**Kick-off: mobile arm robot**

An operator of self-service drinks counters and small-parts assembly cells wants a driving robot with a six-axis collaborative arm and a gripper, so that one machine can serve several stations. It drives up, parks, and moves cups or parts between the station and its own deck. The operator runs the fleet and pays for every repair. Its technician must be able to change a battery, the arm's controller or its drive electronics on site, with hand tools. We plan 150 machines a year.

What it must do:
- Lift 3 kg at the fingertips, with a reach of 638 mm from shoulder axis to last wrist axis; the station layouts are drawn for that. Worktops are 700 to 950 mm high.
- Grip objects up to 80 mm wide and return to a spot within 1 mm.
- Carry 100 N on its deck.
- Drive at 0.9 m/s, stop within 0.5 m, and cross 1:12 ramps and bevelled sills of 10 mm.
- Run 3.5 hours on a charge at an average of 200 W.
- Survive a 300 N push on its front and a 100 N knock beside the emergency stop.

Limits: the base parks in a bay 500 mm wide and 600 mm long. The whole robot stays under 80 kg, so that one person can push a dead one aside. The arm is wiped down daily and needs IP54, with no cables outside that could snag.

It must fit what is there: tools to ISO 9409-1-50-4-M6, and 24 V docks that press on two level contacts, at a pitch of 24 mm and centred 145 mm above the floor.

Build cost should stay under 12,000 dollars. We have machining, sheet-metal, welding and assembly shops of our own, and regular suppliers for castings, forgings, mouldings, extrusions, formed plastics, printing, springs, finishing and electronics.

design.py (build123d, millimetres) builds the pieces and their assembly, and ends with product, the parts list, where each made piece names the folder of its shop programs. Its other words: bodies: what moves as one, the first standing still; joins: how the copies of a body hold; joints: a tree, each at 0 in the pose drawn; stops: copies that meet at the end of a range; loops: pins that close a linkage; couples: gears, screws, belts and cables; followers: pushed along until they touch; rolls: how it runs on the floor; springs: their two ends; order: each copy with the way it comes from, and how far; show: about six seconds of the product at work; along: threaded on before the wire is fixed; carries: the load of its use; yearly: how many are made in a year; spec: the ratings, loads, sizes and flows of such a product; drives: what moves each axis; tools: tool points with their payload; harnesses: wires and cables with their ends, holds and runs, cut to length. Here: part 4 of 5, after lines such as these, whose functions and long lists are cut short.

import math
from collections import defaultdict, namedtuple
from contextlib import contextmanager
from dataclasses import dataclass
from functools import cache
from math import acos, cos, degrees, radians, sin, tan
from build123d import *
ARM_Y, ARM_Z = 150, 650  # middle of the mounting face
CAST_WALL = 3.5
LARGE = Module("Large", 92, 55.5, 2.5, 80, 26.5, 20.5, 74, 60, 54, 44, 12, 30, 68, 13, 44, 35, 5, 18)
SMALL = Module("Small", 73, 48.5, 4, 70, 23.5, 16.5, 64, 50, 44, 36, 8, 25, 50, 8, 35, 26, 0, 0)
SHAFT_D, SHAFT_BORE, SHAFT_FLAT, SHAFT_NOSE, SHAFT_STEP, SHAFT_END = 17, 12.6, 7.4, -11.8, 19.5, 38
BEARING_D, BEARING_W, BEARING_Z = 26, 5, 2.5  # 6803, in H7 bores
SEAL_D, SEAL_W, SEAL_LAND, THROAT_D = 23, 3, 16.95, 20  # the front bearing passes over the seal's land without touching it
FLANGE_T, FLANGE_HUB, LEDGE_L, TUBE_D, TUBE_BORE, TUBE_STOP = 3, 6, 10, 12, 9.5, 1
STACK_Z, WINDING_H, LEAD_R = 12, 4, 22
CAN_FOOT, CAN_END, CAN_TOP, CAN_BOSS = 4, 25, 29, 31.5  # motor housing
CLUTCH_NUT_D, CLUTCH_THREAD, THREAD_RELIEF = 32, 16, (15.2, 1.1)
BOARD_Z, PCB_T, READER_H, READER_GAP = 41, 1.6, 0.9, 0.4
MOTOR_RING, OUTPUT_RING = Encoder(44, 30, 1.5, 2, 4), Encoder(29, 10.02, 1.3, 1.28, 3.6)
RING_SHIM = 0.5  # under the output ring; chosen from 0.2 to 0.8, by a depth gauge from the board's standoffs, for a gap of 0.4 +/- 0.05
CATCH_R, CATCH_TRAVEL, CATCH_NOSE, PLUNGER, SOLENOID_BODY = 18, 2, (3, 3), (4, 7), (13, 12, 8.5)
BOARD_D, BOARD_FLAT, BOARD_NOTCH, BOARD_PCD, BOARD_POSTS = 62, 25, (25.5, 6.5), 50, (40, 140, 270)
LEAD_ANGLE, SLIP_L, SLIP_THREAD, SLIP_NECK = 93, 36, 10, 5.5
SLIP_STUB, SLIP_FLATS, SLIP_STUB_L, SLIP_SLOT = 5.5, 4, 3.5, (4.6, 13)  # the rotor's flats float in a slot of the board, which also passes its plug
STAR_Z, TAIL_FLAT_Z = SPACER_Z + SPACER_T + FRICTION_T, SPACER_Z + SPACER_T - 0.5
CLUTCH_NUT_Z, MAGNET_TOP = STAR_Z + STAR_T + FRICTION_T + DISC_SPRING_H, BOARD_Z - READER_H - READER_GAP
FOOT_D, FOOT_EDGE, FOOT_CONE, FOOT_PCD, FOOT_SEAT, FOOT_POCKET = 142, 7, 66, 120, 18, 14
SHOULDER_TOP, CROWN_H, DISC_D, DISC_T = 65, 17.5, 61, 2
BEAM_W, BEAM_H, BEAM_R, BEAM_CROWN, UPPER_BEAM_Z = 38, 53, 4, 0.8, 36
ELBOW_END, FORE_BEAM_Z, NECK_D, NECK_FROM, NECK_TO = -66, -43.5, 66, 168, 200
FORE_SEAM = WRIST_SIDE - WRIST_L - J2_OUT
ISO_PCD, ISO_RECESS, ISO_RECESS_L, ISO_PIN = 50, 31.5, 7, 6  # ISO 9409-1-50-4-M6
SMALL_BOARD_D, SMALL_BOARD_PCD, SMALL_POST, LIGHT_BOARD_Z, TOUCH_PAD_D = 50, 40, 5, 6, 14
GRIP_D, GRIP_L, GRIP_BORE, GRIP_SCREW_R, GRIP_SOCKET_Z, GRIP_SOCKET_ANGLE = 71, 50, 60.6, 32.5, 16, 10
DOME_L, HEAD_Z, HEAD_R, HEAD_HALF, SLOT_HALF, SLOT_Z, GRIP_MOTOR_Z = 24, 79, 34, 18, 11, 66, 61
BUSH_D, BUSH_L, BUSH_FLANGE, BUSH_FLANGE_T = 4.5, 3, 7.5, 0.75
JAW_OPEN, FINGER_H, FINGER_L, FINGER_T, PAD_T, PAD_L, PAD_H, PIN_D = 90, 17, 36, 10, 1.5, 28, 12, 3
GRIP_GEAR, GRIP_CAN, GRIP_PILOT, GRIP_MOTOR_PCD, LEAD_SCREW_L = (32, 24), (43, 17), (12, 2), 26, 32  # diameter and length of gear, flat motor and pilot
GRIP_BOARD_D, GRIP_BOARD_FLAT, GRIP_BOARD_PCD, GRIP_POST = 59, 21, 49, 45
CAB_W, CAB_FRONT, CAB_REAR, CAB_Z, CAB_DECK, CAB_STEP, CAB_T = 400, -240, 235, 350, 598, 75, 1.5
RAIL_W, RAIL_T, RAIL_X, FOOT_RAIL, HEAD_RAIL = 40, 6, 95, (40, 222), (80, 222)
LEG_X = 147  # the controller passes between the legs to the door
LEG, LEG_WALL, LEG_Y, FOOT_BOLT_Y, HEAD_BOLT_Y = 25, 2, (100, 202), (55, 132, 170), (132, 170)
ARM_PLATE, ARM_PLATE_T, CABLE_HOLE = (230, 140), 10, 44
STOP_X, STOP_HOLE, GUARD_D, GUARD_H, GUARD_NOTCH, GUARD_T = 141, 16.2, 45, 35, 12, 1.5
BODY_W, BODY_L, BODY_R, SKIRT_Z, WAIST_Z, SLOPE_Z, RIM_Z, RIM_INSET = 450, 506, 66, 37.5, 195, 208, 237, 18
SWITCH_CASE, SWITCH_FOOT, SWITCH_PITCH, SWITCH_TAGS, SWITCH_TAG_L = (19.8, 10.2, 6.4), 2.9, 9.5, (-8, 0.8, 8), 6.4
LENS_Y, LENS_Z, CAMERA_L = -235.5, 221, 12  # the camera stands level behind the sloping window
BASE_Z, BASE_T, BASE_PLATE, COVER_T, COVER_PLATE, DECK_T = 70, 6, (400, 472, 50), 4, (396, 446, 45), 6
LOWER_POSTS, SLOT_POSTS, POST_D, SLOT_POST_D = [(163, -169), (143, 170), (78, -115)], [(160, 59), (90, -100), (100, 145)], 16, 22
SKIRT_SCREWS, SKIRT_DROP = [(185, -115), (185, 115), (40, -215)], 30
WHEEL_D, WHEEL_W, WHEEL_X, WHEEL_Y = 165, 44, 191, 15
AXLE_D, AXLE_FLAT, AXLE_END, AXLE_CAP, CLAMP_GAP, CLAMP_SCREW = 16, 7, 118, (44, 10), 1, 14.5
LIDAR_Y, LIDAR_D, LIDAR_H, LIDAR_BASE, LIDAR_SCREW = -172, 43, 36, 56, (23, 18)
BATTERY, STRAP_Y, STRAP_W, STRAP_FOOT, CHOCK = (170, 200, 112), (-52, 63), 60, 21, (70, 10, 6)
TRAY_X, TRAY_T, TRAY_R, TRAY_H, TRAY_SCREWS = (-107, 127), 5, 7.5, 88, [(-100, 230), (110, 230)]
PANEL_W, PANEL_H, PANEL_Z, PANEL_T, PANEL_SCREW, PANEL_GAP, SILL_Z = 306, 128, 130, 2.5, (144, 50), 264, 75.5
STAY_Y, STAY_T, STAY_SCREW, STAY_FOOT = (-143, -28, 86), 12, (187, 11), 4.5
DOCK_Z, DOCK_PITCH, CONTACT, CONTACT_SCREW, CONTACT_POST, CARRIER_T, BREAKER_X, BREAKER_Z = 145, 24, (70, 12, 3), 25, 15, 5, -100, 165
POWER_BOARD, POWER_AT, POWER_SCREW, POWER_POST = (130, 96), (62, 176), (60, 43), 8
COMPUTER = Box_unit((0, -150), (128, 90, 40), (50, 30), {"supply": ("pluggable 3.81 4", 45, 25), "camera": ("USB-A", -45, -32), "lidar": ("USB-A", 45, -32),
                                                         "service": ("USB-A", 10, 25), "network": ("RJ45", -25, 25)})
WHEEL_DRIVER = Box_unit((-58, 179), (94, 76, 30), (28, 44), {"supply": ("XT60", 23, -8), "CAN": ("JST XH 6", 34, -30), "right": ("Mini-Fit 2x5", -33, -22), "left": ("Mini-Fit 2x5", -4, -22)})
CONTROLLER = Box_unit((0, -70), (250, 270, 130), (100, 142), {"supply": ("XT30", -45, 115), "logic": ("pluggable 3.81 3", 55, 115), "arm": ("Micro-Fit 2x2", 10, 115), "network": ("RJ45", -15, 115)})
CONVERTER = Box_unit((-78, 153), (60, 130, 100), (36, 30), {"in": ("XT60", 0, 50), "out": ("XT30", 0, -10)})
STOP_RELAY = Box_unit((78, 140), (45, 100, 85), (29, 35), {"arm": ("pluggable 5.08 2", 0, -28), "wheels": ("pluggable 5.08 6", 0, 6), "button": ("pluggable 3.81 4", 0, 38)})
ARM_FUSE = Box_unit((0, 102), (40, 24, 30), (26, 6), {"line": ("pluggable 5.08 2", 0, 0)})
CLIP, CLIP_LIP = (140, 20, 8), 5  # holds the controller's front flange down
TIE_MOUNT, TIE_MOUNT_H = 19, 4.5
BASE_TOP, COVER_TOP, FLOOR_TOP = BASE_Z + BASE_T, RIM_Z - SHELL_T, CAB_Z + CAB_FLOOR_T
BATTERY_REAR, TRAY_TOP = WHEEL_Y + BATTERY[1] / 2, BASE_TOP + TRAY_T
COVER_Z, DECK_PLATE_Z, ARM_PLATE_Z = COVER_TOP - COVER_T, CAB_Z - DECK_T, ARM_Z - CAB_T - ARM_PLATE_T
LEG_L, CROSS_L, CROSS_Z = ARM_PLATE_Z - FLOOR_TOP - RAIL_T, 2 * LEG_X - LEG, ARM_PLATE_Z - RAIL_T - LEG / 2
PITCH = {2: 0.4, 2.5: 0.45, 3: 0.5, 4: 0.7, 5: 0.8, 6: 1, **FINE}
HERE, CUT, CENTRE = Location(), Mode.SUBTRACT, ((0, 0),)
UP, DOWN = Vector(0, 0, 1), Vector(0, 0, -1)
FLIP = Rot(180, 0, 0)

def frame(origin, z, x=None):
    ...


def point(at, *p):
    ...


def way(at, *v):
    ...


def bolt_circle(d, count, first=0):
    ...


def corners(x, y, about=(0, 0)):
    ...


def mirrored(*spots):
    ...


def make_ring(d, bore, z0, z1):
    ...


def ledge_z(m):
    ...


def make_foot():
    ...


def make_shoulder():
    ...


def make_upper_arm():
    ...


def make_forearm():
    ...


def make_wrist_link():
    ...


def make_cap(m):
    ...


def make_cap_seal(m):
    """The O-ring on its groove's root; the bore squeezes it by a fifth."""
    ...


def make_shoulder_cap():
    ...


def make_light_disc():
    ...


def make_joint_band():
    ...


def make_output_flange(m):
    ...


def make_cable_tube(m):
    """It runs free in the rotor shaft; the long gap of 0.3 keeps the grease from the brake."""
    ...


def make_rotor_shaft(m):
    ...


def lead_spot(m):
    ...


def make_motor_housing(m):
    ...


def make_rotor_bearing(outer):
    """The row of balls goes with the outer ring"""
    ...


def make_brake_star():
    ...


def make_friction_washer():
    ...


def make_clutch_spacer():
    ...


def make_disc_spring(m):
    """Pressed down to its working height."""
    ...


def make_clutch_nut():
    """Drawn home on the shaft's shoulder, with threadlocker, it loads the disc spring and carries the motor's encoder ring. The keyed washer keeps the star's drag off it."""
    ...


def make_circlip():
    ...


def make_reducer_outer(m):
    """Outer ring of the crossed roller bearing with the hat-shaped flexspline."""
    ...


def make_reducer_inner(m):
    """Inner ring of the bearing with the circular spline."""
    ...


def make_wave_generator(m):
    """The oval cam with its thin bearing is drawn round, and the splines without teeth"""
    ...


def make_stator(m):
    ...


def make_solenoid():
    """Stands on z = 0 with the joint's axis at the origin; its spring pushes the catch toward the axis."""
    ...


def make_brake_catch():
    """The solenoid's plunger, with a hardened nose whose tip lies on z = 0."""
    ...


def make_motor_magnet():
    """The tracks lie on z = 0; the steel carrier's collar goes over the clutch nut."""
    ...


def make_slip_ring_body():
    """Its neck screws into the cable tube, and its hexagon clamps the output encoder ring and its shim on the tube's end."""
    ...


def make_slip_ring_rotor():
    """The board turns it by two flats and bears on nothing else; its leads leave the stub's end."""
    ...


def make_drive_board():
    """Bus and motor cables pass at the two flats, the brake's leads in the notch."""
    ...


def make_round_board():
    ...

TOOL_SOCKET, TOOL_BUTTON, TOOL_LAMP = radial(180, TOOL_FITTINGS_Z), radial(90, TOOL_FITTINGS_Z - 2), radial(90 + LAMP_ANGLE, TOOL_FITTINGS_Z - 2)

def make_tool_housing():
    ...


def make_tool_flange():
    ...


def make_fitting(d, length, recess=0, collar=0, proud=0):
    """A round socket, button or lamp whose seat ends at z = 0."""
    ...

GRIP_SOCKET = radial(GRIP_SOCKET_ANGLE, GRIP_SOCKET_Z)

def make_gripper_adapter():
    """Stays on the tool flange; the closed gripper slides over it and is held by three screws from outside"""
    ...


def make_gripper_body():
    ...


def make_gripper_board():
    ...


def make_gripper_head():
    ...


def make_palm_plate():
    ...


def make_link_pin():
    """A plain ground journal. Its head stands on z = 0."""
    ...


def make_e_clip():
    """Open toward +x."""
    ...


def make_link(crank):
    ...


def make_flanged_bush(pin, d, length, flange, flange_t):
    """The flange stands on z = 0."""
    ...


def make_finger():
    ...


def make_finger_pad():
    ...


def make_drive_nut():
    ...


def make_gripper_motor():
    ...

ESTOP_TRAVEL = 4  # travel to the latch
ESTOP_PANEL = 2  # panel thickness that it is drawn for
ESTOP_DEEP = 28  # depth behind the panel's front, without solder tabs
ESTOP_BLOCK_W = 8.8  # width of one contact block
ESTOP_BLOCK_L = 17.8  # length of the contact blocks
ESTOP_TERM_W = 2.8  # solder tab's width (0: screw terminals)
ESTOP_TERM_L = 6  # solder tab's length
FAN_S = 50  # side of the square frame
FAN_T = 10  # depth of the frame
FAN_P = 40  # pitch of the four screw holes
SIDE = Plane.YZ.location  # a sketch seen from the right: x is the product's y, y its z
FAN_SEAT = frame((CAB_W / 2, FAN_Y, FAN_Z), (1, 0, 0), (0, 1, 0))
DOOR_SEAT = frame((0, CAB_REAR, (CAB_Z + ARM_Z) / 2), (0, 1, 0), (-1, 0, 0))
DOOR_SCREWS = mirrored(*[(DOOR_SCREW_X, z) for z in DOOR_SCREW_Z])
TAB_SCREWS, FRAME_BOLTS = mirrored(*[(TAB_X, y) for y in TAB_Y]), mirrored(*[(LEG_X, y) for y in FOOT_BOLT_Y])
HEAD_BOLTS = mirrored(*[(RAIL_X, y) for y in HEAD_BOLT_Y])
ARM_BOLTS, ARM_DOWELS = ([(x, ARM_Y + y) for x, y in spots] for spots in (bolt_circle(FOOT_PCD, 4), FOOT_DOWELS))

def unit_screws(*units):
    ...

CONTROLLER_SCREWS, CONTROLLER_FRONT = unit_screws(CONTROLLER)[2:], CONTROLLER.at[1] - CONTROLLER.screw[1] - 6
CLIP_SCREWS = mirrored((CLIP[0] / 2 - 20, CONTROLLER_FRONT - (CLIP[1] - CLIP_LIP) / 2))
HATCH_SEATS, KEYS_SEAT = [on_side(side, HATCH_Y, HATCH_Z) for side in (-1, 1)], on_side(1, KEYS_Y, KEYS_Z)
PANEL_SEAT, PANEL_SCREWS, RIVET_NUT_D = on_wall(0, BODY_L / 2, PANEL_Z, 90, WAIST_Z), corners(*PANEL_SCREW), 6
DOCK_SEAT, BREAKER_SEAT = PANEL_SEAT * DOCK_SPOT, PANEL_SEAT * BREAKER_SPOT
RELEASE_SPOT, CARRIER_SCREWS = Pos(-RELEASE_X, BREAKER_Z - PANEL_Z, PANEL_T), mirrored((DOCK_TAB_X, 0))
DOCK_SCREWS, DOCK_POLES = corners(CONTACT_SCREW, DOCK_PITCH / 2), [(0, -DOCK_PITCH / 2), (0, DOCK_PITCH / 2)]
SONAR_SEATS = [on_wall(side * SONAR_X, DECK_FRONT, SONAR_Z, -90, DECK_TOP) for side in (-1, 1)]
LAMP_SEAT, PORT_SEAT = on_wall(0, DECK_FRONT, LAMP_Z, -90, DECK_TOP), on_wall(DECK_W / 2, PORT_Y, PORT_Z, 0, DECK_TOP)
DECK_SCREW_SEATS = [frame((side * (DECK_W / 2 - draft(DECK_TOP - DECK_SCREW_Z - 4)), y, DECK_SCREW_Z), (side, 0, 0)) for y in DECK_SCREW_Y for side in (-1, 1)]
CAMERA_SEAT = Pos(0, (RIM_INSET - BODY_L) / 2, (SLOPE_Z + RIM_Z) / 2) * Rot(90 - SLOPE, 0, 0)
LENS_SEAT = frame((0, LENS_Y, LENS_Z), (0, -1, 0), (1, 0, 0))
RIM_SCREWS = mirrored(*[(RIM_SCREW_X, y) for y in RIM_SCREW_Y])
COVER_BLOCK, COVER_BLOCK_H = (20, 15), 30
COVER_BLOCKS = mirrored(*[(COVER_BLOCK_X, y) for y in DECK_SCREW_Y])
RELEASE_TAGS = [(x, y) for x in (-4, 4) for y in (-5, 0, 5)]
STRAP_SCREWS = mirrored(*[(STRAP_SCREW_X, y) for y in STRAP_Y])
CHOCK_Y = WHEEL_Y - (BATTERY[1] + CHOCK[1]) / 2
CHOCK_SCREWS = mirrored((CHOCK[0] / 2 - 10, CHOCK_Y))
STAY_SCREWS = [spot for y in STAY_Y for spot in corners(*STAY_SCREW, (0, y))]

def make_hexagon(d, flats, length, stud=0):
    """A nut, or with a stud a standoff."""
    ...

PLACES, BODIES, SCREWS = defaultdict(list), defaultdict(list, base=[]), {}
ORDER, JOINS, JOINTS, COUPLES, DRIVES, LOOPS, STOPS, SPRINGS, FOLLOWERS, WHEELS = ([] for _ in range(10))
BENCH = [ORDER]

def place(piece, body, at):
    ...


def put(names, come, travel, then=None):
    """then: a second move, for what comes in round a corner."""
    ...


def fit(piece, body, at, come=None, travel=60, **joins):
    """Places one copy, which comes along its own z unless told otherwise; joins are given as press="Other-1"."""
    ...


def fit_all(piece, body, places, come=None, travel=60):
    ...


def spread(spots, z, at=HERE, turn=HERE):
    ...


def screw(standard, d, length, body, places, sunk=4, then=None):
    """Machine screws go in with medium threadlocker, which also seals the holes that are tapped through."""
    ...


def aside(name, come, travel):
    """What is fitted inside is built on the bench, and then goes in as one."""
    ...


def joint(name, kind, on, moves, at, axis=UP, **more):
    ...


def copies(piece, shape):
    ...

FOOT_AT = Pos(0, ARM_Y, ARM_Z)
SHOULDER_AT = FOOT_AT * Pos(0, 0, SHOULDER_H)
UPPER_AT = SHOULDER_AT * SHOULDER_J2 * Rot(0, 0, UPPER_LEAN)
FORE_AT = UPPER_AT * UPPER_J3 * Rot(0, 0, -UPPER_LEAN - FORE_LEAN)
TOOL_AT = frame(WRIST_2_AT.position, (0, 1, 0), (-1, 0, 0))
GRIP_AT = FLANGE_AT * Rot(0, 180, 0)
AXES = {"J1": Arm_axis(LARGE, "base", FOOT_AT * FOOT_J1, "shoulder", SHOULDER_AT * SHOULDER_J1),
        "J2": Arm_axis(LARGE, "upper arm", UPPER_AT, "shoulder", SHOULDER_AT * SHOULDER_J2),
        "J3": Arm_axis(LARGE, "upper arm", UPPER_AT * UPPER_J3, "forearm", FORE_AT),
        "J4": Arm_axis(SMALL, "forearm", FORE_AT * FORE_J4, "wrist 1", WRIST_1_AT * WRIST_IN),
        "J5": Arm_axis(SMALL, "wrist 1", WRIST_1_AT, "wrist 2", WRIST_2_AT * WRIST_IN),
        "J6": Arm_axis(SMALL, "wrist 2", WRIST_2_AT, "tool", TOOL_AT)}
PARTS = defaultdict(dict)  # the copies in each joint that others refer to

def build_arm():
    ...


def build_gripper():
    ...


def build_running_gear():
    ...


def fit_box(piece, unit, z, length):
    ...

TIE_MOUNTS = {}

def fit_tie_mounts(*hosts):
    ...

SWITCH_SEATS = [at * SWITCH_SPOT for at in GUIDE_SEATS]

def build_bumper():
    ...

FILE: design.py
def build_chassis():
    fit("Base plate", "base", Pos(0, 0, BASE_Z))
    fit_all("Lower post", "base", spread(mirrored(*LOWER_POSTS), BASE_TOP))
    screw("ISO10642", 6, 16, "base", spread(mirrored(*LOWER_POSTS), BASE_Z, turn=FLIP))
    build_running_gear()
    fit("Battery chock", "base", Pos(0, CHOCK_Y, BASE_TOP))
    screw("ISO7380", 4, 12, "base", spread(CHOCK_SCREWS, BASE_TOP + CHOCK[2]))
    for y in STRAP_Y:
        with aside(f"strap {len(PLACES['Battery strap']) + 1}", UP, 140):
            fit_tie_mounts(fit("Battery strap", "base", Pos(0, y, BASE_TOP)))
    screw("ISO7380", 4, 8, "base", spread(STRAP_SCREWS, BASE_TOP + CAB_T))
    fit("Computer", "base", Pos(*COMPUTER.at, BASE_TOP))  # screwed from below, so that it can be drawn out through the battery's bay
    screw("ISO7380", 4, 12, "base", spread(unit_screws(COMPUTER), BASE_Z, turn=FLIP))

    fit_all("Standoff M4x30", "base", spread(mirrored(*SKIRT_SCREWS), BASE_Z, turn=FLIP))
    shell = fit("Lower shell", "base", HERE, DOWN, 200)
    screw("ISO7380", 4, 8, "base", spread(mirrored(*SKIRT_SCREWS), SKIRT_Z, turn=FLIP))
    for at in HATCH_SEATS:
        fit("Side hatch", "base", at, snap=shell)
    for at in spread(PANEL_SCREWS, 0, PANEL_SEAT):
        fit("Rivet nut", "base", at, crimp=shell)

    # Battery and tray go in, and come out, through the opening behind the service panel.
    fit("Battery", "base", Pos(0, WHEEL_Y, BASE_TOP), (0, 1, 0), 360)
    with aside("power tray", (0, 1, 0), 160):
        fit_tie_mounts(fit("Power tray", "base", Pos(0, 0, BASE_TOP)))
        fit_box("Wheel driver", WHEEL_DRIVER, TRAY_TOP, 6)
        fit_all("Standoff M3x8", "base", spread(corners(*POWER_SCREW, POWER_AT), TRAY_TOP))
        fit("Power board", "base", Pos(*POWER_AT, TRAY_TOP + POWER_POST))
        screw("ISO7380", 3, 6, "base", spread(corners(*POWER_SCREW, POWER_AT), TRAY_TOP + POWER_POST + PCB_T))
    screw("ISO7380", 4, 12, "base", spread(TRAY_SCREWS, TRAY_TOP))
    fit("Key panel", "base", KEYS_SEAT, glue=shell)
    with aside("service panel", way(PANEL_SEAT, UP), 60):
        panel = fit("Service panel", "base", PANEL_SEAT)
        fit("Main breaker", "base", BREAKER_SEAT, snap=panel)
        fit("Brake release switch", "base", PANEL_SEAT * RELEASE_SPOT, snap=panel)
        fit("Contact carrier", "base", DOCK_SEAT)
        fit_all("Dock contact", "base", spread(DOCK_POLES, CARRIER_T, DOCK_SEAT))
        screw("ISO10642", 3, 16, "base", spread(DOCK_SCREWS, CARRIER_T + CONTACT[2], DOCK_SEAT))
        fit_all("Nut M3", "base", spread(DOCK_SCREWS, -PANEL_T, DOCK_SEAT, FLIP), travel=10)
        fit_all("Contact post", "base", spread(DOCK_POLES, CARRIER_T, DOCK_SEAT, FLIP), travel=20)  # no plastic lies in the clamp that carries the current
        screw("ISO10642", 3, 8, "base", spread(DOCK_POLES, CARRIER_T + CONTACT[2], DOCK_SEAT))
        screw("ISO7380", 3, 6, "base", spread(DOCK_POLES, CARRIER_T - CONTACT_POST, DOCK_SEAT, FLIP))  # drawn home, though a ring lug lies under each head
    screw("ISO7380", 4, 12, "base", spread(PANEL_SCREWS, PANEL_T, PANEL_SEAT) + spread(CARRIER_SCREWS, CARRIER_T, DOCK_SEAT))
    build_bumper()

    with aside("cover plate", UP, 40):
        fit("Cover plate", "base", Pos(0, 0, COVER_Z))
        fit_all("Slot post", "base", spread(mirrored(*SLOT_POSTS), COVER_TOP))
        screw("ISO7380", 6, 16, "base", spread(mirrored(*SLOT_POSTS), COVER_Z, turn=FLIP))
        fit_all("Shell stay", "base", [Pos(x, y, COVER_Z) * Rot(0, 0, 180 * (x < 0)) for x, y in mirrored(*[(STAY_SCREW[0], y) for y in STAY_Y])], DOWN)
        screw("ISO7380", 3, 8, "base", spread(STAY_SCREWS, COVER_Z - STAY_FOOT, turn=FLIP))
        fit("Lidar", "base", Pos(0, LIDAR_Y, COVER_Z), DOWN)
        screw("ISO7380", 3, 8, "base", spread(corners(*LIDAR_SCREW, (0, LIDAR_Y)), COVER_TOP))
    screw("ISO7380", 6, 16, "base", spread(mirrored(*LOWER_POSTS), COVER_TOP))
    with aside("top rim", UP, 160):
        rim = fit("Top rim", "base", HERE)
        bezel = fit("Camera bezel", "base", CAMERA_SEAT, glue=rim)
        fit("Depth camera", "base", LENS_SEAT * Pos(0, 0, -CAMERA_L), (0, 1, 0), glue=bezel)
        fit("Camera window", "base", CAMERA_SEAT * Pos(0, 0, -3), glue=bezel)
    screw("ISO7380", 3, 8, "base", spread(RIM_SCREWS, RIM_Z))

    fit("Cable duct", "base", Pos(0, ARM_Y, COVER_TOP))
    with aside("deck cover", UP, 90):
        cover = fit("Deck cover", "base", HERE)
        for at in SONAR_SEATS:
            fit("Ultrasonic ranger", "base", at, way(at, DOWN), 20, glue=cover)
        fit("Status lamp", "base", LAMP_SEAT, glue=cover)
        fit("Service port", "base", PORT_SEAT, glue=cover)
        fit_tie_mounts("Deck cover-1")
    with aside("deck plate", UP, 50):
        fit("Deck plate", "base", Pos(0, 0, DECK_PLATE_Z))
        fit_all("Cover block", "base", [Pos(x, y, DECK_PLATE_Z - COVER_BLOCK_H) * Rot(0, 0, 180 * (x < 0)) for x, y in COVER_BLOCKS], DOWN)
        screw("ISO10642", 4, 16, "base", spread(COVER_BLOCKS, CAB_Z))
    screw("ISO10642", 6, 16, "base", spread(mirrored(*SLOT_POSTS), CAB_Z))
    for side in (0, 1):
        screw("ISO7380", 4, 12, "base", DECK_SCREW_SEATS[side::2])


STOP_SEAT, FAN_AT = Pos(STOP_X, ARM_Y, ARM_Z + GUARD_T), FAN_SEAT * Pos(0, 0, -CAB_T) * Rot(0, 180, 0)


def build_cabinet():
    fit("Cabinet floor", "base", Pos(0, 0, CAB_Z))
    fit("Grommet", "base", Pos(0, ARM_Y, DECK_PLATE_Z), snap="Deck plate-1")
    for piece, unit in (("Arm fuse", ARM_FUSE), ("Converter", CONVERTER), ("Stop relay", STOP_RELAY)):
        fit_box(piece, unit, FLOOR_TOP, 12)
    fit_tie_mounts("Converter-1", "Stop relay-1")
    fit("Controller clip", "base", Pos(0, 0, FLOOR_TOP))
    screw("ISO7380", 4, 16, "base", spread(CLIP_SCREWS, FLOOR_TOP + CLIP[2]))
    with aside("cabinet frame", UP, 140):  # fillet welds, made in a fixture
        def side_frame(x, come):
            with aside(f"side frame {len(PLACES['Foot rail']) + 1}", come, 40):
                foot = fit("Foot rail", "base", Pos(x, 0, FLOOR_TOP))
                legs = [fit("Frame leg", "base", Pos(x, y, FLOOR_TOP + RAIL_T), weld=foot) for y in LEG_Y]
            return legs

        ties = [fit("Cross tube", "base", Pos(-CROSS_L / 2, y, CROSS_Z) * SIDE, weld=leg) for y, leg in zip(LEG_Y, side_frame(-LEG_X, UP))]
        JOINS.extend([tie, leg, "weld"] for tie, leg in zip(ties, side_frame(LEG_X, (1, 0, 0))))
        for x in (-RAIL_X, RAIL_X):
            JOINS.append([fit("Head rail", "base", Pos(x, 0, ARM_PLATE_Z - RAIL_T), weld=ties[0]), ties[1], "weld"])
    screw("ISO4762", 6, 16, "base", spread(FRAME_BOLTS, FLOOR_TOP + RAIL_T))
    fit_tie_mounts("Frame leg-4", "Cross tube-1")
    with aside("arm plate", UP, 60):
        plate = fit("Arm plate", "base", Pos(0, 0, ARM_PLATE_Z))
        for at in spread(ARM_DOWELS, ARM_PLATE_Z):
            fit("Foot dowel", "base", at, press=plate)
    screw("ISO10642", 6, 16, "base", spread(HEAD_BOLTS, ARM_PLATE_Z + ARM_PLATE_T))

    with aside("cabinet shell", UP, 310):  # seams welded and ground flush
        wall = fit("Cabinet wall", "base", HERE)
        fit("Cabinet top", "base", HERE, weld=wall)
        for x, y in TAB_SCREWS:
            fit("Cabinet tab", "base", Pos(x, y, FLOOR_TOP) * Rot(0, 0, 180 * (x < 0)), DOWN, weld=wall)
        for at in spread(DOOR_SCREWS, -CAB_T, DOOR_SEAT, FLIP):
            fit("Clinch nut", "base", at, travel=10, press=wall)
        fit("Fan guard", "base", FAN_SEAT)
        put([place("Fan frame", "base", FAN_AT), place("Fan rotor", "fan", FAN_AT)], way(FAN_AT, UP), 40)
        screw("TAPPING", 2.9, 19, "base", spread(corners(FAN_P / 2, FAN_P / 2), FAN_T, FAN_AT))
    screw("ISO7380", 4, 8, "base", spread(TAB_SCREWS, CAB_Z, turn=FLIP))
    fit("Stop guard", "base", Pos(STOP_X, ARM_Y, ARM_Z))
    body, head = put([place("Stop button body", "base", STOP_SEAT), place("Stop button head", "stop button", STOP_SEAT)], UP, 60)
    put([place("Stop button nut", "base", STOP_SEAT * Pos(0, 0, ESTOP_PANEL - CAB_T - GUARD_T))], DOWN, 60, (-100, 200, 0))
    put([place("Stop button contacts", "base", STOP_SEAT)], DOWN, 60, (-100, 200, 0))
    joint("stop button", "slide", "base", "stop button", STOP_SEAT, DOWN, range=[0, ESTOP_TRAVEL], holds_by=[body, head])
    # The controller goes in, and comes out, through the door: over converter and relay, down, and forward under its clip.
    BENCH[-1].append({"put": [place("Arm controller", "base", Pos(*CONTROLLER.at, FLOOR_TOP))], "path": [(0, CLIP_LIP + 2, 0), (0, 0, CONVERTER.size[2] + 6), (0, 470, 0)]})
    screw("ISO7380", 4, 12, "base", spread(CONTROLLER_SCREWS, FLOOR_TOP + 2), 110, (0, 200, 0))
    joint("fan", "hinge", "base", "fan", FAN_AT)


build_chassis()
build_cabinet()
with aside("arm", UP, 60):
    build_arm()
    build_gripper()
for spot in bolt_circle(FOOT_PCD, 4):
    screw("ISO4762", 6, 30, "base", spread([spot], FOOT_SEAT, FOOT_AT), 30, Vector(spot).rotate(Axis.Z, 45) * 2)
fit("Cabinet door", "base", DOOR_SEAT)
screw("ISO7380", 4, 8, "base", spread(DOOR_SCREWS, CAB_T, DOOR_SEAT))

# ================================================================ Wiring
# The nets of each kind of plug, from pin 1.
BUS, PHASES, BRAKE = ["+48V", "GND", "CANH", "CANL"], ["U", "V", "W"], ["COIL", "BRAKE"]
TOOL_BUS, TOOL_PORT, TEACH = ["+24V", "GND", "CANH", "CANL"], ["PORT_24V", "GND", "IN", "OUT"], ["TEACH", "GND", "LAMP", "GND"]
M8_PORT = {"PORT_24V": "brown", "OUT": "white", "GND": "blue", "IN": "black"}  # IEC 61076-2-104 sockets, wired as IEC 60947-5-2 has it
GRIP_LEADS = PHASES + ["+3V3", "GND", "HALL_U", "HALL_V", "HALL_W"]
DRIVER_LEADS, RELEASE_LEADS = ["GND", "CANH", "CANL", "STO", "CLEAR", "FREE"], ["FREE_FUSED", "FREE", "ENABLE", "RUN"]
CABINET_LEADS = ["+24V", "GND", "ENABLE", "+12V", "GND", "+24V", "STO", "RESET"]
BUMPER_LEADS, KEY_LEADS = ["LOOP", "BUMP", "BUMP", "CLEAR"], ["POWER_KEY", "GND", "LOOP", "RESET"]
DECK_LEADS = ["+5V", "TRIG_1", "ECHO_1", "GND", "+5V", "TRIG_2", "ECHO_2", "GND", "LAMP", "GND"]

# Rails    24 V: LiFePO4 battery, 25 A breaker, power board. Fused there at 15 A for the wheel driver (behind relay K1), 15 A for the converter,
#                and 5 A for computer, controller logic and stop relay. The power key, or a low battery, switches all three through the board's
#                controller, which alone stays awake. The dock charges at 8 A through a shunt, an ideal diode and a 10 A fuse, also when the robot is off.
#          48 V: converter, 10 A, through a 6.3 A time-lag fuse and the stop relay to the controller, and on as the arm's bus with CAN: AWG20 PTFE (8.8 A),
#                Micro-Fit (7 A), six slip rings (8 A) and their rotors' Pico-Lock plugs (6.5 A). It takes 2.7 A in use, 4.8 A with J2 at rated torque
#                and speed, 7.3 A for under a second with J3 too.
#          12 V, 5 V and 3.3 V, 0.6 A each: step-down converters on the boards that use them. The tool board makes the gripper's 24 V, 1 A.
# Arm      Each drive board feeds its motor ("J1 motor" ...) and brake ("J1 brake" ...); two nonius readers on its underside give the absolute angles of
#          rotor and joint. The controller and the tool board terminate the arm's CAN bus, the computer and the wheel driver that of the chassis.
#          Each drive has 88 uF of polymer capacitors beside its ceramics, and a TVS: 0.6 V of ripple at 4.6 A, and 3 V of rise if a slip ring breaks for 100 us.
# Gripper  Its board's three-phase bridge feeds the gear motor and reads its Hall sensors ("Gripper motor"). It runs fast unloaded and grips standing, on under 0.5 A.
#          The two M8 sockets are like sensor ports, each behind a 0.2 A resettable fuse; the CAN bus comes out nowhere.
# Wheels   The wheel driver feeds both hub motors and their brakes, and reads their encoders ("Left hub motor", "Right hub motor").
#          The switch on the service panel ("Brake release") frees both brakes from the battery, or from 24 V on the dock's contacts, through a 2 A fuse of its own,
#          also after a stop or with the robot off. Its second pole keeps K1 open meanwhile.
# Sensors  Lidar and depth camera go to the computer by USB; rangers and keys go to the power board, which feeds the fan too.
#          The bumper's two contacts, held closed, lie in series to the wheel driver's quick-stop input ("Bumper", "Wheel CAN"): it can then only back away.
# Stop     The button's two contacts go to the stop relay ("Stop button"). One instant path ("Cabinet control") drops K1, so that the wheel brakes close;
#          the other takes the wheel driver's torque off and has the controller ramp the arm down. The delayed one then cuts the 48 V, and the catches fall.
#          Only the reset key closes the relay again. The power board precharges the wheel driver through a transistor and a resettable fuse, reads the rail back,
#          and closes K1 if it has risen within 0.5 s; if not, it switches the precharge off.
HARNESSES = []
BUS_WIRES, BUS_PLUG = ["AWG20 PTFE red", "AWG20 PTFE black", "AWG26 PTFE yellow", "AWG26 PTFE green"], {"amps": 7}
ROTOR_PLUG, BUS_AMPS = {"amps": 6.5, "mm2": 0.52}, {"J1": 5, "J2": 5, "J3": 1.2, "J4": 0.9, "J5": 0.7, "J6": 0.5}  # through each slip ring
SIGNAL = 0.05  # A

# Cut lengths between the ends and holds of each harness, run by run.
LENGTHS = {
    **{f"{axis} {lead}": [length] for axis in AXES for lead, length in (("motor", 30), ("brake", 18), ("slip ring rotor", 24))},
    "J1 slip ring": [260], "J2 slip ring": [230], "Gripper socket": [22], "Gripper motor": [55], "Brake release": [140],
    "Upper arm bus": [54, 172, 54], "J3 slip ring": [330], "J4 slip ring": [115], "J5 slip ring": [115], "J6 slip ring": [135], "Tool socket": [70],
    "Teach button": [50, 15, 15], "Gripper lead": [90], "Battery": [50, 125, 160],
    "Dock": [75, 60, 60], "Wheel supply": [95], "Wheel CAN": [85], "Right hub motor": [150, 145], "Left hub motor": [150, 190, 95],
    "Converter supply": [350, 135], "Arm supply": [110, 40, 38, 160, 200], "Arm bus": [150, 150], "Stop button": [200],
    "Cabinet control": [345, 225, 130, 185, 100], "Computer": [90, 125, 125, 110], "Bumper": [90, 125, 125, 165, 70, 215, 165, 70], "Keys": [135],
    "Deck sensors": [310, 200, 140, 125, 155], "Lidar": [175], "Camera": [185], "Service port": [375, 125, 100], "Network": [105, 125, 555],
}


def harness(name, after, ends, runs, wires=(), holds=(), cable=None, cover=None):
    lengths, laid = iter(LENGTHS.get(name, ())), []
    for run in runs:
        via = [item for stop in run[:-1] for item in ([stop, next(lengths, 0)] if isinstance(stop, str) else [stop])] + run[-1:]
        laid.append({"via": via, "cover": cover} if cover else via)
    HARNESSES.append({"name": name, "after": after, "ends": ends, "holds": dict(holds), "runs": laid, "wires": wires, "cables": [{**cable, "from": "a", "to": "b"}] if cable else []})


def cores(nets, sizes, amps, a="a", b="b", first=1):
    """Pin for pin, from pin "first" of end a; the currents that aren't listed are signals."""
    return [[net, f"{a}.{first + k}", f"{b}.{1 + k}", size, (list(amps) + [SIGNAL] * len(nets))[k]] for k, (net, size) in enumerate(zip(nets, sizes))]


def port_cores():
    """From an M8 socket's contacts to the board's plug, whose pins are in another order."""
    return [[net, f"a.{k}", f"b.{1 + TOOL_PORT.index(net)}", f"AWG28 PTFE {colour}", 0.2 if net in TOOL_PORT[:2] else SIGNAL] for k, (net, colour) in enumerate(M8_PORT.items(), 1)]


def coloured(size, colours):
    return [f"{size} {colour}" for colour in colours.split()]


def header(board, ref, **more):
    return {"board": board, "ref": ref, **more}


def terminal(copy, at, by="lead", pitch=1.3, **more):
    """Wires leave along the frame's z, side by side along its x."""
    return {"on": copy, "by": by, "at": at.position, "out": way(at, UP), "row": way(at, 1, 0, 0), "pitch": pitch, **more}


def socket(piece, unit, name, **more):
    plug, x, y = unit.sockets[name]
    return {"on": f"{piece}-1", "by": plug, "at": point(PLACES[piece][0], x, y, unit.size[2]), "out": UP, "row": (1, 0, 0), **more}


def tied(name, d):
    """A bundle of this diameter on a tie mount."""
    mount, at = TIE_MOUNTS[name]
    return {"tie": mount, "at": point(at, 0, 0, TIE_MOUNT_H + d / 2 + 0.2), "along": way(at, 1, 0, 0)}


def breakout(at, along):
    return {"at": at, "along": along}


def slip_ring_leads(name):
    """The end at a slip ring, and the way out of its tube."""
    m, *_, at = AXES[name]
    end = terminal(PARTS[name]["slip ring"], at * Pos(0, 0, MAGNET_TOP + m.extra - SLIP_L) * FLIP)
    return end, point(at, 0, 0, ledge_z(m) - FLANGE_HUB - 4)


def past_motor(name):
    """The bus cable's way up to a drive board."""
    m, _, at, *_ = AXES[name]
    return [point(at, -m.barrel / 2 - 3, 0, CAN_END + m.extra - 2), point(at, -BOARD_FLAT - 4.5 - m.extra, 0, BOARD_Z + m.extra - 2)]


def wire_arm():
    for name, (m, _, at, _, _) in AXES.items():
        parts, rear = PARTS[name], at * Pos(0, 0, m.extra)
        winding, coil = at * Pos(*lead_spot(m), STACK_Z + m.stack + WINDING_H), rear * frame((CATCH_R + SOLENOID_BODY[0] - 3, SOLENOID_BODY[1] / 2, STAR_Z), (0, 1, 0), (1, 0, 0))
        harness(f"{name} motor", parts["board"], {"a": terminal(parts["stator"], winding), "b": header(parts["board"], "J3", fitted_in_place=True)},
                [["a", point(rear, 1, BOARD_FLAT + 0.5, STAR_Z + 1), point(rear, 5, BOARD_FLAT + 2.5, BOARD_Z), "b"]], cores(PHASES, coloured("AWG22 PTFE", "red yellow blue"), [4.6 if m is LARGE else 2] * 3))
        harness(f"{name} brake", parts["board"], {"a": terminal(parts["solenoid"], coil), "b": header(parts["board"], "J4")},
                [["a", point(rear, 28.5, 10.5, BOARD_Z - 2), "b"]], cores(BRAKE, coloured("AWG28 PTFE", "orange white"), [0.1, 0.1]))
        harness(f"{name} slip ring rotor", parts["board"], {"a": terminal(parts["slip rotor"], rear * Pos(0, 0, MAGNET_TOP + SLIP_STUB_L) * Rot(0, 0, -90)), "b": header(parts["board"], "J2", **ROTOR_PLUG)},
                [["a", point(rear, 7, -0.5, BOARD_Z + 8), "b"]], cores(BUS, BUS_WIRES, [BUS_AMPS[name]] * 2))

    for name, ref, x in (("J1", "J1", -14), ("J2", "J2", 14)):
        end, mouth = slip_ring_leads(name)
        loop = [point(SHOULDER_AT, *p) for p in ((x, -28, -10), (2 * x, 0, 5), (x, 28, 25))]
        harness(f"{name} slip ring", "Light board-1", {"a": end, "b": header("Light board-1", ref, fitted_in_place=True, keyed="both sockets are wired alike", **BUS_PLUG)},
                [["a", mouth, *loop, "b"]], cores(BUS, BUS_WIRES, [BUS_AMPS[name]] * 2), cover="twisted")
    harness("Upper arm bus", "Upper arm-1", {end: header(PARTS[name]["board"], "J1", after=PARTS[name]["board"]) for end, name in (("a", "J2"), ("b", "J3"))},
            [["a", past_motor("J2")[1], "J2", "J3", past_motor("J3")[1], "b"]], cores(BUS, BUS_WIRES, [3.5, 3.5]),
            {name: {"by": "glue", "on": "Upper arm-1", "at": point(AXES[name].at, -58, 0, UPPER_BEAM_Z - BEAM_W / 2 + CAST_WALL + 1.4), "along": way(UPPER_AT, -1, 0, 0)} for name in ("J2", "J3")}, cover="twisted")
    down_forearm = [point(FORE_AT, -s, 0, z) for s, z in ((20, -52), (60, -50), (NECK_TO, FORE_SEAM - 10))]
    for name, following, through in (("J3", "J4", down_forearm), ("J4", "J5", []), ("J5", "J6", [])):
        (end, mouth), board = slip_ring_leads(name), PARTS[following]["board"]
        harness(f"{name} slip ring", board, {"a": end, "b": header(board, "J1", fitted_in_place=True)}, [["a", mouth, *through, *past_motor(following), "b"]], cores(BUS, BUS_WIRES, [BUS_AMPS[name]] * 2), cover="twisted")


def wire_tool():
    tool, gripper, inside = "Tool board-1", "Gripper board-1", Pos(0, 0, SMALL.barrel / 2 - 6) * FLIP
    fine, light = coloured("AWG28 PTFE", "brown blue white black"), coloured("AWG26 PTFE", "red black yellow green white grey orange blue")

    def in_tool(*points):
        return [point(TOOL_AT, *p) for p in points]

    def in_gripper(*points):
        return [point(GRIP_AT, *p) for p in points]

    end, mouth = slip_ring_leads("J6")
    harness("J6 slip ring", tool, {"a": end, "b": header(tool, "J1", fitted_in_place=True)}, [["a", mouth, *in_tool((14, 8, -50), (24, -6, -50), (12, -19, -43)), "b"]], cores(BUS, BUS_WIRES, [BUS_AMPS["J6"]] * 2), cover="twisted")
    harness("Tool socket", tool, {"a": terminal("Tool socket-1", TOOL_AT * TOOL_SOCKET * inside), "b": header(tool, "J3")},
            [["a", *in_tool((-20, -14, -52), (-9, -10, -46), (-13, 2, -43)), "b"]], port_cores())
    harness("Teach button", tool, {"a": header(tool, "J4"), "b": terminal("Teach button-1", TOOL_AT * TOOL_BUTTON * inside), "lamp": terminal("Tool lamp-1", TOOL_AT * TOOL_LAMP * inside)},
            [["a", *in_tool((2, 12, -44), (12, 20, -42), (6, 22, -43)), "y"], ["y", "b"], ["y", "lamp"]], cores(TEACH[:2], fine, []) + cores(TEACH[2:], fine[2:], [], b="lamp", first=3),
            {"y": breakout(point(TOOL_AT, -3, 22, -49), way(TOOL_AT, DOWN))})
    harness("Gripper lead", "Gripper adapter-1", {"a": header(tool, "J2", after=tool), "b": header(gripper, "J1")},
            [["a", *in_gripper((0, 1, 5), (-6, 9, 11), (-17, 5, 11), (-16, -5, 11), (-7, 0, 11), (0, -5, 11)), "b"]], cores(TOOL_BUS, light, [0.8, 0.8]))
    harness("Gripper socket", "Gripper socket-1", {"a": terminal("Gripper socket-1", GRIP_AT * GRIP_SOCKET * Pos(0, 0, GRIP_D / 2 - 5) * FLIP), "b": header(gripper, "J3")},
            [["a", *in_gripper((20, 7, 12)), "b"]], port_cores())
    leads = GRIP_AT * Rot(0, 0, 30) * Pos(0, (GRIP_GEAR[0] + GRIP_CAN[0]) / 4, GRIP_MOTOR_Z - GRIP_GEAR[1])
    harness("Gripper motor", gripper, {"a": terminal("Gripper motor-1", leads, pitch=1), "b": header(gripper, "J2")},
            [["a", *in_gripper((-5, 21, 54), (0, 24, 42)), "b"]], cores(GRIP_LEADS, light, [1] * 3))


POWER, CONTROL = "Power board-1", "Arm controller-1"


def wire_power():
    heavy, middle = coloured("AWG12 silicone", "black red"), coloured("AWG16 silicone", "black red")
    harness("Battery", POWER, {"a": terminal("Battery-1", frame((-60, BATTERY_REAR, 178), (0, 1, 0), (1, 0, 0)), pitch=5), "b": header(POWER, "J1", keyed="the only male XT60 on the board"),
                                          "breaker": terminal("Main breaker-1", BREAKER_SEAT * Pos(0, 0, -27) * FLIP, "spade 6.3", 10, amps=25)},
            [["a", "y"], ["y", "breaker"], ["y", (10, 205, 170), "b"]],
            [["GND", "a.2", "b.1", heavy[0], 19], ["PACK", "a.1", "breaker.1", heavy[1], 19], ["BAT", "breaker.2", "b.2", heavy[1], 19]], {"y": breakout((-58, 160, 180), (0, 1, 0))})
    lugs = {name: {"on": f"Contact post-{k}", "by": "ring M3", "at": point(DOCK_SEAT, *pole, CARRIER_T - CONTACT_POST), "out": (1, 0, 0), "row": way(DOCK_SEAT, DOWN)}
            for k, (name, pole) in enumerate(zip(("minus", "plus"), DOCK_POLES), 1)}
    harness("Dock", POWER, {"a": header(POWER, "J4"), **lugs}, [["a", "y"], ["y", "minus"], ["y", "plus"]],
            [["GND", "a.1", "minus.1", middle[0], 8], ["DOCK", "a.2", "plus.1", middle[1], 8]], {"y": breakout((62, 228, 146), (-1, 0, 0))})
    harness("Wheel supply", POWER, {"a": header(POWER, "J2", keyed="blue sleeve and socket label"), "b": socket("Wheel driver", WHEEL_DRIVER, "supply")}, [["a", (-10, 160, 145), "b"]], cores(["GND", "WHEELS"], middle, [12, 12]))
    harness("Wheel CAN", POWER, {"a": header(POWER, "J7"), "b": socket("Wheel driver", WHEEL_DRIVER, "CAN")}, [["a", (5, 130, 122), "b"]],
            cores(DRIVER_LEADS, coloured("AWG22", "black yellow green violet white orange"), [SIGNAL] * 5 + [0.8]), cover="twisted")
    tags = PANEL_SEAT * RELEASE_SPOT * Pos(0, 0, -23)
    release = terminal("Brake release switch-1", tags * FLIP, "solder", pins={str(k): point(tags, *RELEASE_TAGS[tag]) for k, tag in enumerate((1, 2, 4, 3), 1)})
    harness("Brake release", POWER, {"a": header(POWER, "J11"), "b": release}, [["a", (106, 192, 150), "b"]], cores(RELEASE_LEADS, coloured("AWG22", "red orange violet white"), [0.8, 0.8]), cover="twisted")
    for name, side, on in (("right", -1, [(-102, 110, 172)]), ("left", 1, [(98, 105, 174), (72, 140, 168), (34, 138, 156), "across", (-42, 138, 156)])):
        axle = terminal(f"Hub motor axle-{(3 + side) // 2}", frame((side * AXLE_END, WHEEL_Y, WHEEL_D / 2), (-side, 0, 0), (0, 1, 0)))
        harness(f"{name.capitalize()} hub motor", POWER, {"a": axle, "b": socket("Wheel driver", WHEEL_DRIVER, name, keyed="left and right housings have different key codes")},
                [["a", (side * 98, 5, 105), (side * 98, -5, 150), "side", *on, "b"]],
                cores(PHASES + ["+5V", "GND", "ENC_A", "ENC_B", "ENC_Z", "BRAKE+", "BRAKE-"],
                      coloured("AWG18 silicone", "yellow green blue") + coloured("AWG26 PTFE", "red black white grey orange violet brown"), [6.3] * 3 + [SIGNAL] * 5 + [0.4] * 2),
                {"side": tied(f"{name} wheel", 7), **({"across": tied("across", 7)} if side > 0 else {})}, cover="braid")
    harness("Converter supply", "Stop relay-1", {"a": header(POWER, "J3", after=POWER, keyed="orange sleeve and socket label"), "b": socket("Converter", CONVERTER, "in", after=CONTROL)},
            [["a", (20, 168, 170), (-5, 160, 230), (-5, 160, 345), (-20, 175, 380), "side", (-55, 200, 495), "b"]], cores(["GND", "ARM"], middle, [11, 11]), {"side": tied("converter", 6)})
    harness("Arm supply", CONTROL, {"a": socket("Converter", CONVERTER, "out"), "b": socket("Arm controller", CONTROLLER, "supply", keyed="male, where the converter has a female"), "relay": socket("Stop relay", STOP_RELAY, "arm"),
                                    "fuse": socket("Arm fuse", ARM_FUSE, "line", keyed="coding pin")},
            [["a", (-60, 130, 490), "side", "y"], ["y", "fuse"], ["y", (35, 108, 460), (60, 110, 480), "relay"], ["y", (15, 90, 470), (-25, 65, 520), "b"]],
            [["GND", "a.1", "b.1", middle[0], 5], ["DC48", "a.2", "fuse.1", middle[1], 5], ["FUSED48", "fuse.2", "relay.1", middle[1], 5], ["+48V", "relay.2", "b.2", middle[1], 5]],
            {"side": tied("arm supply", 6), "y": breakout((-20, 108, 415), (1, 0, 0))})
    harness("Arm bus", "Foot-1", {"a": header(PARTS["J1"]["board"], "J1", after=PARTS["J1"]["board"], **BUS_PLUG), "b": socket("Arm controller", CONTROLLER, "arm", **BUS_PLUG)},
            [["a", point(FOOT_AT, -33, 0, 40), point(FOOT_AT, -8, 0, -5), "frame", (5, 55, 560), "b"]], cores(BUS, BUS_WIRES, [5, 5]), {"frame": tied("arm bus", 3)}, cover="twisted")


def wire_controls():
    thin, control = coloured("AWG24", "red white yellow black"), coloured("AWG20", "red black violet orange")
    tabs = {str(k): point(STOP_SEAT, x, y, -ESTOP_DEEP - ESTOP_TERM_L) for k, (y, x) in enumerate(corners((ESTOP_BLOCK_L - 1.6 * ESTOP_TERM_W) / 2, ESTOP_BLOCK_W / 2), 1)}
    harness("Stop button", CONTROL, {"a": terminal("Stop button contacts-1", STOP_SEAT * Pos(0, 0, -ESTOP_DEEP - ESTOP_TERM_L) * FLIP, "solder", pins=tabs), "b": socket("Stop relay", STOP_RELAY, "button")},
            [["a", (120, 165, 530), "b"]], cores(["S11", "S12", "S21", "S22"], thin, []), cover="sleeve")
    fan = terminal("Fan frame-1", FAN_AT * frame((0, -FAN_S / 2, 3), (0, -1, 0), (1, 0, 0)), by="solder")
    harness("Cabinet control", CONTROL, {"a": header(POWER, "J6", after=POWER), "logic": socket("Arm controller", CONTROLLER, "logic"), "relay": socket("Stop relay", STOP_RELAY, "wheels"), "fan": fan},
            [["a", (25, 156, 170), (7, 158, 230), (7, 158, 345), (25, 158, 375), "side"], ["side", (45, 130, 500), (55, 65, 530), "logic"], ["side", (60, 152, 485), "relay"],
             ["side", (55, 190, 455), (95, 200, 455), (135, 180, 460), "leg", (170, 160, 525), "fan"]],
            [["+24V", "a.1", "logic.1", control[0], 0.9], ["GND", "a.2", "logic.2", control[1], 0.9], ["+24V", "a.6", "relay.1", control[0], 0.2], ["GND", "logic.2", "relay.2", control[1], 0.2],
             ["+24V", "logic.1", "relay.3", control[0], SIGNAL], ["ENABLE", "relay.4", "a.3", control[2], SIGNAL], ["STO", "relay.5", "a.7", control[3], SIGNAL],
             ["STO", "relay.5", "logic.3", control[3], SIGNAL], ["RESET", "a.8", "relay.6", thin[1], SIGNAL], ["+12V", "a.4", "fan.1", thin[0], 0.1], ["GND", "a.5", "fan.2", thin[3], 0.1]],
            {"side": tied("control", 6), "leg": tied("fan", 3)}, cover="ties")
    harness("Computer", POWER, {"a": header(POWER, "J5"), "b": socket("Computer", COMPUTER, "supply")}, [["a", "riser", (45, 126, 188), (44, 100, 202), "rear", "front", (45, -115, 178), "b"]],
            cores(TOOL_BUS, coloured("AWG22", "red black yellow green"), [0.7, 0.7]), {"riser": tied("computer", 4), "rear": tied("computer 1", 4), "front": tied("computer 2", 4)}, cover="twisted")
    closing = frame((sum(SWITCH_TAGS[:2]) / 2, -SWITCH_FOOT - SWITCH_TAG_L, SWITCH_CASE[2] / 2), (0, -1, 0), (1, 0, 0))
    switches = {name: terminal(f"Bumper switch-{k}", at * closing, "solder", SWITCH_TAGS[1] - SWITCH_TAGS[0]) for k, (name, at) in enumerate(zip(("right", "left"), SWITCH_SEATS), 1)}
    harness("Bumper", "Bumper switch-2", {"a": header(POWER, "J9"), **switches},
            [["a", (100, 145, 128), "riser", (68, 126, 188), (68, 100, 202), "rear", "front", (62, -115, 192), (88, -178, 180), "left guide", (82, -238, 158), "left"],
             ["rear", (45, 5, 208), (-45, -20, 208), "across", (-62, -115, 192), (-88, -178, 180), "right guide", (-110, -238, 158), "right"]],
            cores(BUMPER_LEADS[:2], thin, [], b="right") + cores(BUMPER_LEADS[2:], thin[1:], [], b="left", first=3),
            {"riser": tied("bumper", 3.5), "rear": tied("bumper 1", 3.5), "front": tied("bumper 2", 3.5), "across": tied("bumper 3", 3),
             **{f"{name} guide": tied(f"{name} switch", 3) for name in switches}}, cover="twisted")
    harness("Keys", "Key panel-1", {"a": terminal("Key panel-1", KEYS_SEAT * Pos(0, 0, -6) * FLIP, pitch=1.6), "b": header(POWER, "J10")}, [["a", (143, 190, 140), "b"]], cores(KEY_LEADS, coloured("AWG24", "yellow black red white"), []), cover="twisted")
    rangers = {name: terminal(f"Ultrasonic ranger-{k}", at * Pos(0, 0, -14) * FLIP, pitch=2) for k, (name, at) in enumerate(zip(("right", "left"), SONAR_SEATS), 1)}
    harness("Deck sensors", "Deck cover-1", {"a": header(POWER, "J8", after=POWER), **rangers, "lamp": terminal("Status lamp-1", LAMP_SEAT * Pos(0, 0, -10) * FLIP, pitch=2)},
            [["a", (40, 138, 190), (9, 142, 232), (9, 142, 278), (10, 110, 298), "rear", "front"], ["front", "right"], ["front", "left"], ["front", "lamp"]],
            cores(DECK_LEADS[:4], thin, [], b="right") + cores(DECK_LEADS[4:8], thin, [], b="left", first=5) + cores(DECK_LEADS[8:], thin[::3], [], b="lamp", first=9),
            {"rear": tied("deck 1", 5.5), "front": tied("deck 2", 5.5)}, cover="ties")


def wire_data():
    usb = {"kind": "USB cable", "d": 3.5, "amps": 0.5}
    for name, copy, at, through in (("lidar", "Lidar-1", Pos(0, LIDAR_Y - 10, COVER_Z - 14) * FLIP, [(10, -205, 160), (50, -215, 175)]),
                                    ("camera", "Depth camera-1", LENS_SEAT * Pos(0, -5, -CAMERA_L) * FLIP, [(-15, -195, 160), (-60, -215, 175)])):
        harness(name.capitalize(), copy, {"a": terminal(copy, at), "b": socket("Computer", COMPUTER, name, keyed="any USB socket serves")}, [["a", *through, "b"]], cable=usb)
    harness("Service port", "Deck cover-1", {"a": terminal("Service port-1", PORT_SEAT * Pos(0, 0, -12) * FLIP), "b": socket("Computer", COMPUTER, "service", after=POWER, keyed="any USB socket serves")},
            [["a", (60, 115, 325), (2, 150, 285), (2, 150, 235), (8, 110, 202), "rear", "front", (10, -118, 180), "b"]], holds={"rear": tied("service 1", 3.5), "front": tied("service 2", 3.5)}, cable=usb)
    harness("Network", CONTROL, {"a": socket("Computer", COMPUTER, "network", after=POWER), "b": socket("Arm controller", CONTROLLER, "network")},
            [["a", (-24, -118, 180), "front", "rear", (-15, 110, 202), (-9, 146, 240), (-9, 146, 400), (-12, 120, 520), (-15, 70, 560), "b"]],
            holds={"rear": tied("network 1", 4), "front": tied("network 2", 4)}, cable={"kind": "Cat6 slim patch cable", "d": 3.8, "amps": SIGNAL})


wire_arm()
wire_tool()
wire_power()
wire_controls()
wire_data()

# ================================================================ Materials, finishes and bought units
CASTING, BAR, SHEET_ALLOY, STEEL, SHEET = "aluminium A356", "aluminium 6061-T6", "aluminium 5052-H32", "mild steel S235", "steel DC01"
WHITE, CHARCOAL, BLACK, RED = "#ddd6d6 paint", "#343331 paint", "#201e1d plastic", "#b5151a anodised aluminium"
REDUCER = {LARGE: "strain wave reducer, high-torque hat unit 17 with sealed crossed roller bearing, 100 to 1, 51 N m average, 70 N m peak",
           SMALL: "strain wave reducer, high-torque hat unit 14 with sealed crossed roller bearing, 100 to 1, 14 N m average, 36 N m peak"}
MOTOR = {LARGE: "frameless torque motor 68 x 13, bore 35, 0.8 N m, 48 V 5 A", SMALL: "frameless torque motor 50 x 8, bore 26, 0.25 N m, 48 V 2.5 A"}
SOLENOID = "pull solenoid 13 x 12 x 8.5, 48 ohm, 48 V for 30 ms and 4.8 V to hold, 4 mm plunger with hardened nose, 0.6 N return spring, 2 mm stroke"
SLIP_RING = "capsule slip ring 9.3 x 36 with M10 x 0.5 neck, 60 V, ten 2 A rings (four to each pole, 8 A, and two for signals), rotor with drive flats, leads at both ends"
GRIP_MOTOR = "flat brushless motor 43 x 17, 24 V 30 W, with Hall sensors, on a one-stage planetary gear 32 x 24, 5.8 to 1: 500 rpm and 0.27 N m at 1 A, with thrust bearing and M6 lead screw"
HUB_MOTOR = "hub servo motor 6.5 inch, 24 V 150 W, 6 N m, with encoder, 8 N m power-off brake and solid tyre"
CASTOR = "swivel castor, top plate 60 x 60, 50 x 20 rubber, 40 kg"
STOP_BUTTON = "emergency stop button 16 mm, 30 mm head, twist release, 2 NC"
FAN = "axial fan 50 x 50 x 10, 12 V, 18 m3/h"
MICROSWITCH = "snap-action changeover switch 19.8 x 10.2 x 6.4, 30 V DC, gold contacts, 16 mm roller lever, solder tags"


def made(folder, material, finish, **more):
    return {"folder": folder, "material": material, "finish": finish, **more}


def bought(name, material, finish, grams, threads=None, **more):
    return {"bought": name, "material": material, "finish": finish, "grams": grams, **({"threads": threads} if threads else {}), **more}


def thread(d, spot, z0, z1, male=False):
    return {"male": male, "d": d, "pitch": PITCH[d], "from": [*spot, z0], "to": [*spot, z1]}


def tapped(d, spots, z0, z1):
    return [thread(d, spot, z0, z1) for spot in spots]


def tail_thread(m):
    return [thread(CLUTCH_THREAD, (0, 0), SHAFT_END + m.extra, CLUTCH_NUT_Z + THREAD_RELIEF[1] + m.extra, True)]


def standoff(d, length, stud):
    threads = [thread(d, (0, 0), 0, -stud, True), thread(d, (0, 0), length, max(length - 6, 0.5))]
    return bought(f"hexagon standoff M{d} x {length}, male and female", "brass", "nickel", round(0.022 * d * d * length, 1), threads)


if __name__ == "__main__":
    assembly = Compound(children=[
        *copies("Foot", make_foot()),  # Foot
        *copies("Shoulder", make_shoulder()),  # Shoulder
        *copies("Upper arm", make_upper_arm()),  # Upper arm
        *copies("Forearm", make_forearm()),  # Forearm
        *copies("Wrist link", make_wrist_link()),  # Wrist link
        *copies("Tool housing", make_tool_housing()),  # Tool housing
        *copies("Tool flange", make_tool_flange()),  # Tool flange
        *copies("Joint band", make_joint_band()),  # Joint band
        *copies("Shoulder cap", make_shoulder_cap()),  # Shoulder cap
        *copies("Light disc", make_light_disc()),  # Light disc
        *copies("Large cap", make_cap(LARGE)),  # Large cap
        *copies("Small cap", make_cap(SMALL)),  # Small cap
        *copies("Large O-ring", make_cap_seal(LARGE)),  # Large O-ring
        *copies("Small O-ring", make_cap_seal(SMALL)),  # Small O-ring
        *copies("Large output flange", make_output_flange(LARGE)),  # Large output flange
        *copies("Small output flange", make_output_flange(SMALL)),  # Small output flange
        *copies("Large cable tube", make_cable_tube(LARGE)),  # Large cable tube
        *copies("Small cable tube", make_cable_tube(SMALL)),  # Small cable tube
        *copies("Large rotor shaft", make_rotor_shaft(LARGE)),  # Large rotor shaft
        *copies("Small rotor shaft", make_rotor_shaft(SMALL)),  # Small rotor shaft
        *copies("Large motor housing", make_motor_housing(LARGE)),  # Large motor housing
        *copies("Small motor housing", make_motor_housing(SMALL)),  # Small motor housing
        *copies("Large reducer flexspline", make_reducer_outer(LARGE)),  # Large reducer flexspline
        *copies("Small reducer flexspline", make_reducer_outer(SMALL)),  # Small reducer flexspline
        *copies("Large reducer circular spline", make_reducer_inner(LARGE)),  # Large reducer circular spline
        *copies("Small reducer circular spline", make_reducer_inner(SMALL)),  # Small reducer circular spline
        *copies("Large wave generator", make_wave_generator(LARGE)),  # Large wave generator
        *copies("Small wave generator", make_wave_generator(SMALL)),  # Small wave generator
        *copies("Large motor stator", make_stator(LARGE)),  # Large motor stator
        *copies("Small motor stator", make_stator(SMALL)),  # Small motor stator
        *copies("Large motor rotor", make_ring(LARGE.air - 1.2, LARGE.rotor_bore, 0, LARGE.stack)),  # Large motor rotor
        *copies("Small motor rotor", make_ring(SMALL.air - 1.2, SMALL.rotor_bore, 0, SMALL.stack)),  # Small motor rotor
        *copies("Rotor bearing outer ring", make_rotor_bearing(outer=True)),  # Rotor bearing outer ring
        *copies("Rotor bearing inner ring", make_rotor_bearing(outer=False)),  # Rotor bearing inner ring
        *copies("Shaft seal", make_ring(SEAL_D + 0.1, SEAL_LAND, 0, SEAL_W - 0.3)),  # Shaft seal
        *copies("Circlip", make_circlip()),  # Circlip
        *copies("Wave washer", make_ring(BEARING_D - 0.4, 21.5, 0, 0.5)),  # Wave washer
        *copies("Brake star", make_brake_star()),  # Brake star
        *copies("Clutch spacer", make_clutch_spacer()),  # Clutch spacer
        *copies("Friction washer", make_friction_washer()),  # Friction washer
        *copies("Large disc spring", make_disc_spring(LARGE)),  # Large disc spring
        *copies("Small disc spring", make_disc_spring(SMALL)),  # Small disc spring
        *copies("Clutch nut", make_clutch_nut()),  # Clutch nut
        *copies("Brake solenoid", make_solenoid()),  # Brake solenoid
        *copies("Brake catch", make_brake_catch()),  # Brake catch
        *copies("Motor encoder ring", make_motor_magnet()),  # Motor encoder ring
        *copies("Output encoder ring", make_ring(OUTPUT_RING.outside, OUTPUT_RING.bore, -OUTPUT_RING.thickness, 0)),  # Output encoder ring
        *copies("Encoder shim", make_ring(TUBE_D, SLIP_THREAD + 0.1, 0, RING_SHIM)),  # Encoder shim
        *copies("Slip ring body", make_slip_ring_body()),  # Slip ring body
        *copies("Slip ring rotor", make_slip_ring_rotor()),  # Slip ring rotor
        *copies("Drive board", make_drive_board()),  # Drive board
        *copies("Light board", make_round_board()),  # Light board
        *copies("Touch pad", make_ring(TOUCH_PAD_D, 0, 0, CROWN_H + 1.5 - DISC_T - LIGHT_BOARD_Z)),  # Touch pad
        *copies("Tool board", make_round_board()),  # Tool board
        *copies("Standoff M2.5x12", make_hexagon(2.5, 4, BOARD_Z - CAN_TOP, 3)),  # Standoff M2.5x12
        *copies("Standoff M2.5x45", make_hexagon(2.5, 4, GRIP_POST, 4)),  # Standoff M2.5x45
        *copies("Standoff M2.5x5", make_hexagon(2.5, 4.5, SMALL_POST, 4)),  # Standoff M2.5x5
        *copies("Standoff M3x8", make_hexagon(3, 5.5, POWER_POST, 4)),  # Standoff M3x8
        *copies("Standoff M4x30", make_hexagon(4, 7, SKIRT_DROP, 6)),  # Standoff M4x30
        *copies("Tool socket", make_fitting(11.9, 6, recess=8)),  # Tool socket
        *copies("Teach button", make_fitting(6.9, 6)),  # Teach button
        *copies("Tool lamp", make_fitting(2.9, 6)),  # Tool lamp
        *copies("Flange dowel", make_ring(ISO_PIN, 0, 0, 12)),  # Flange dowel
        *copies("Gripper adapter", make_gripper_adapter()),  # Gripper adapter

        *copies("Gripper body", make_gripper_body()),  # Gripper body
        *copies("Gripper head", make_gripper_head()),  # Gripper head
        *copies("Gripper board", make_gripper_board()),  # Gripper board
        *copies("Gripper socket", make_fitting(8, 5, recess=5.5, collar=10, proud=8)),  # Gripper socket
        *copies("Gripper motor", make_gripper_motor()),  # Gripper motor
        *copies("Gripper lead screw", make_ring(6, 0, -7.9, LEAD_SCREW_L)),  # Gripper lead screw
        *copies("Drive nut", make_drive_nut()),  # Drive nut
        *copies("Outer link", make_link(crank=True)),  # Outer link
        *copies("Inner link", make_link(crank=False)),  # Inner link
        *copies("Finger", make_finger()),  # Finger
        *copies("Finger pad", make_finger_pad()),  # Finger pad
        *copies("Palm plate", make_palm_plate()),  # Palm plate
        *copies("Pivot bush", make_flanged_bush(PIN_D, BUSH_D, BUSH_L, BUSH_FLANGE, BUSH_FLANGE_T)),  # Pivot bush
        *copies("Link pin", make_link_pin()),  # Link pin
        *copies("E-clip", make_e_clip()),  # E-clip
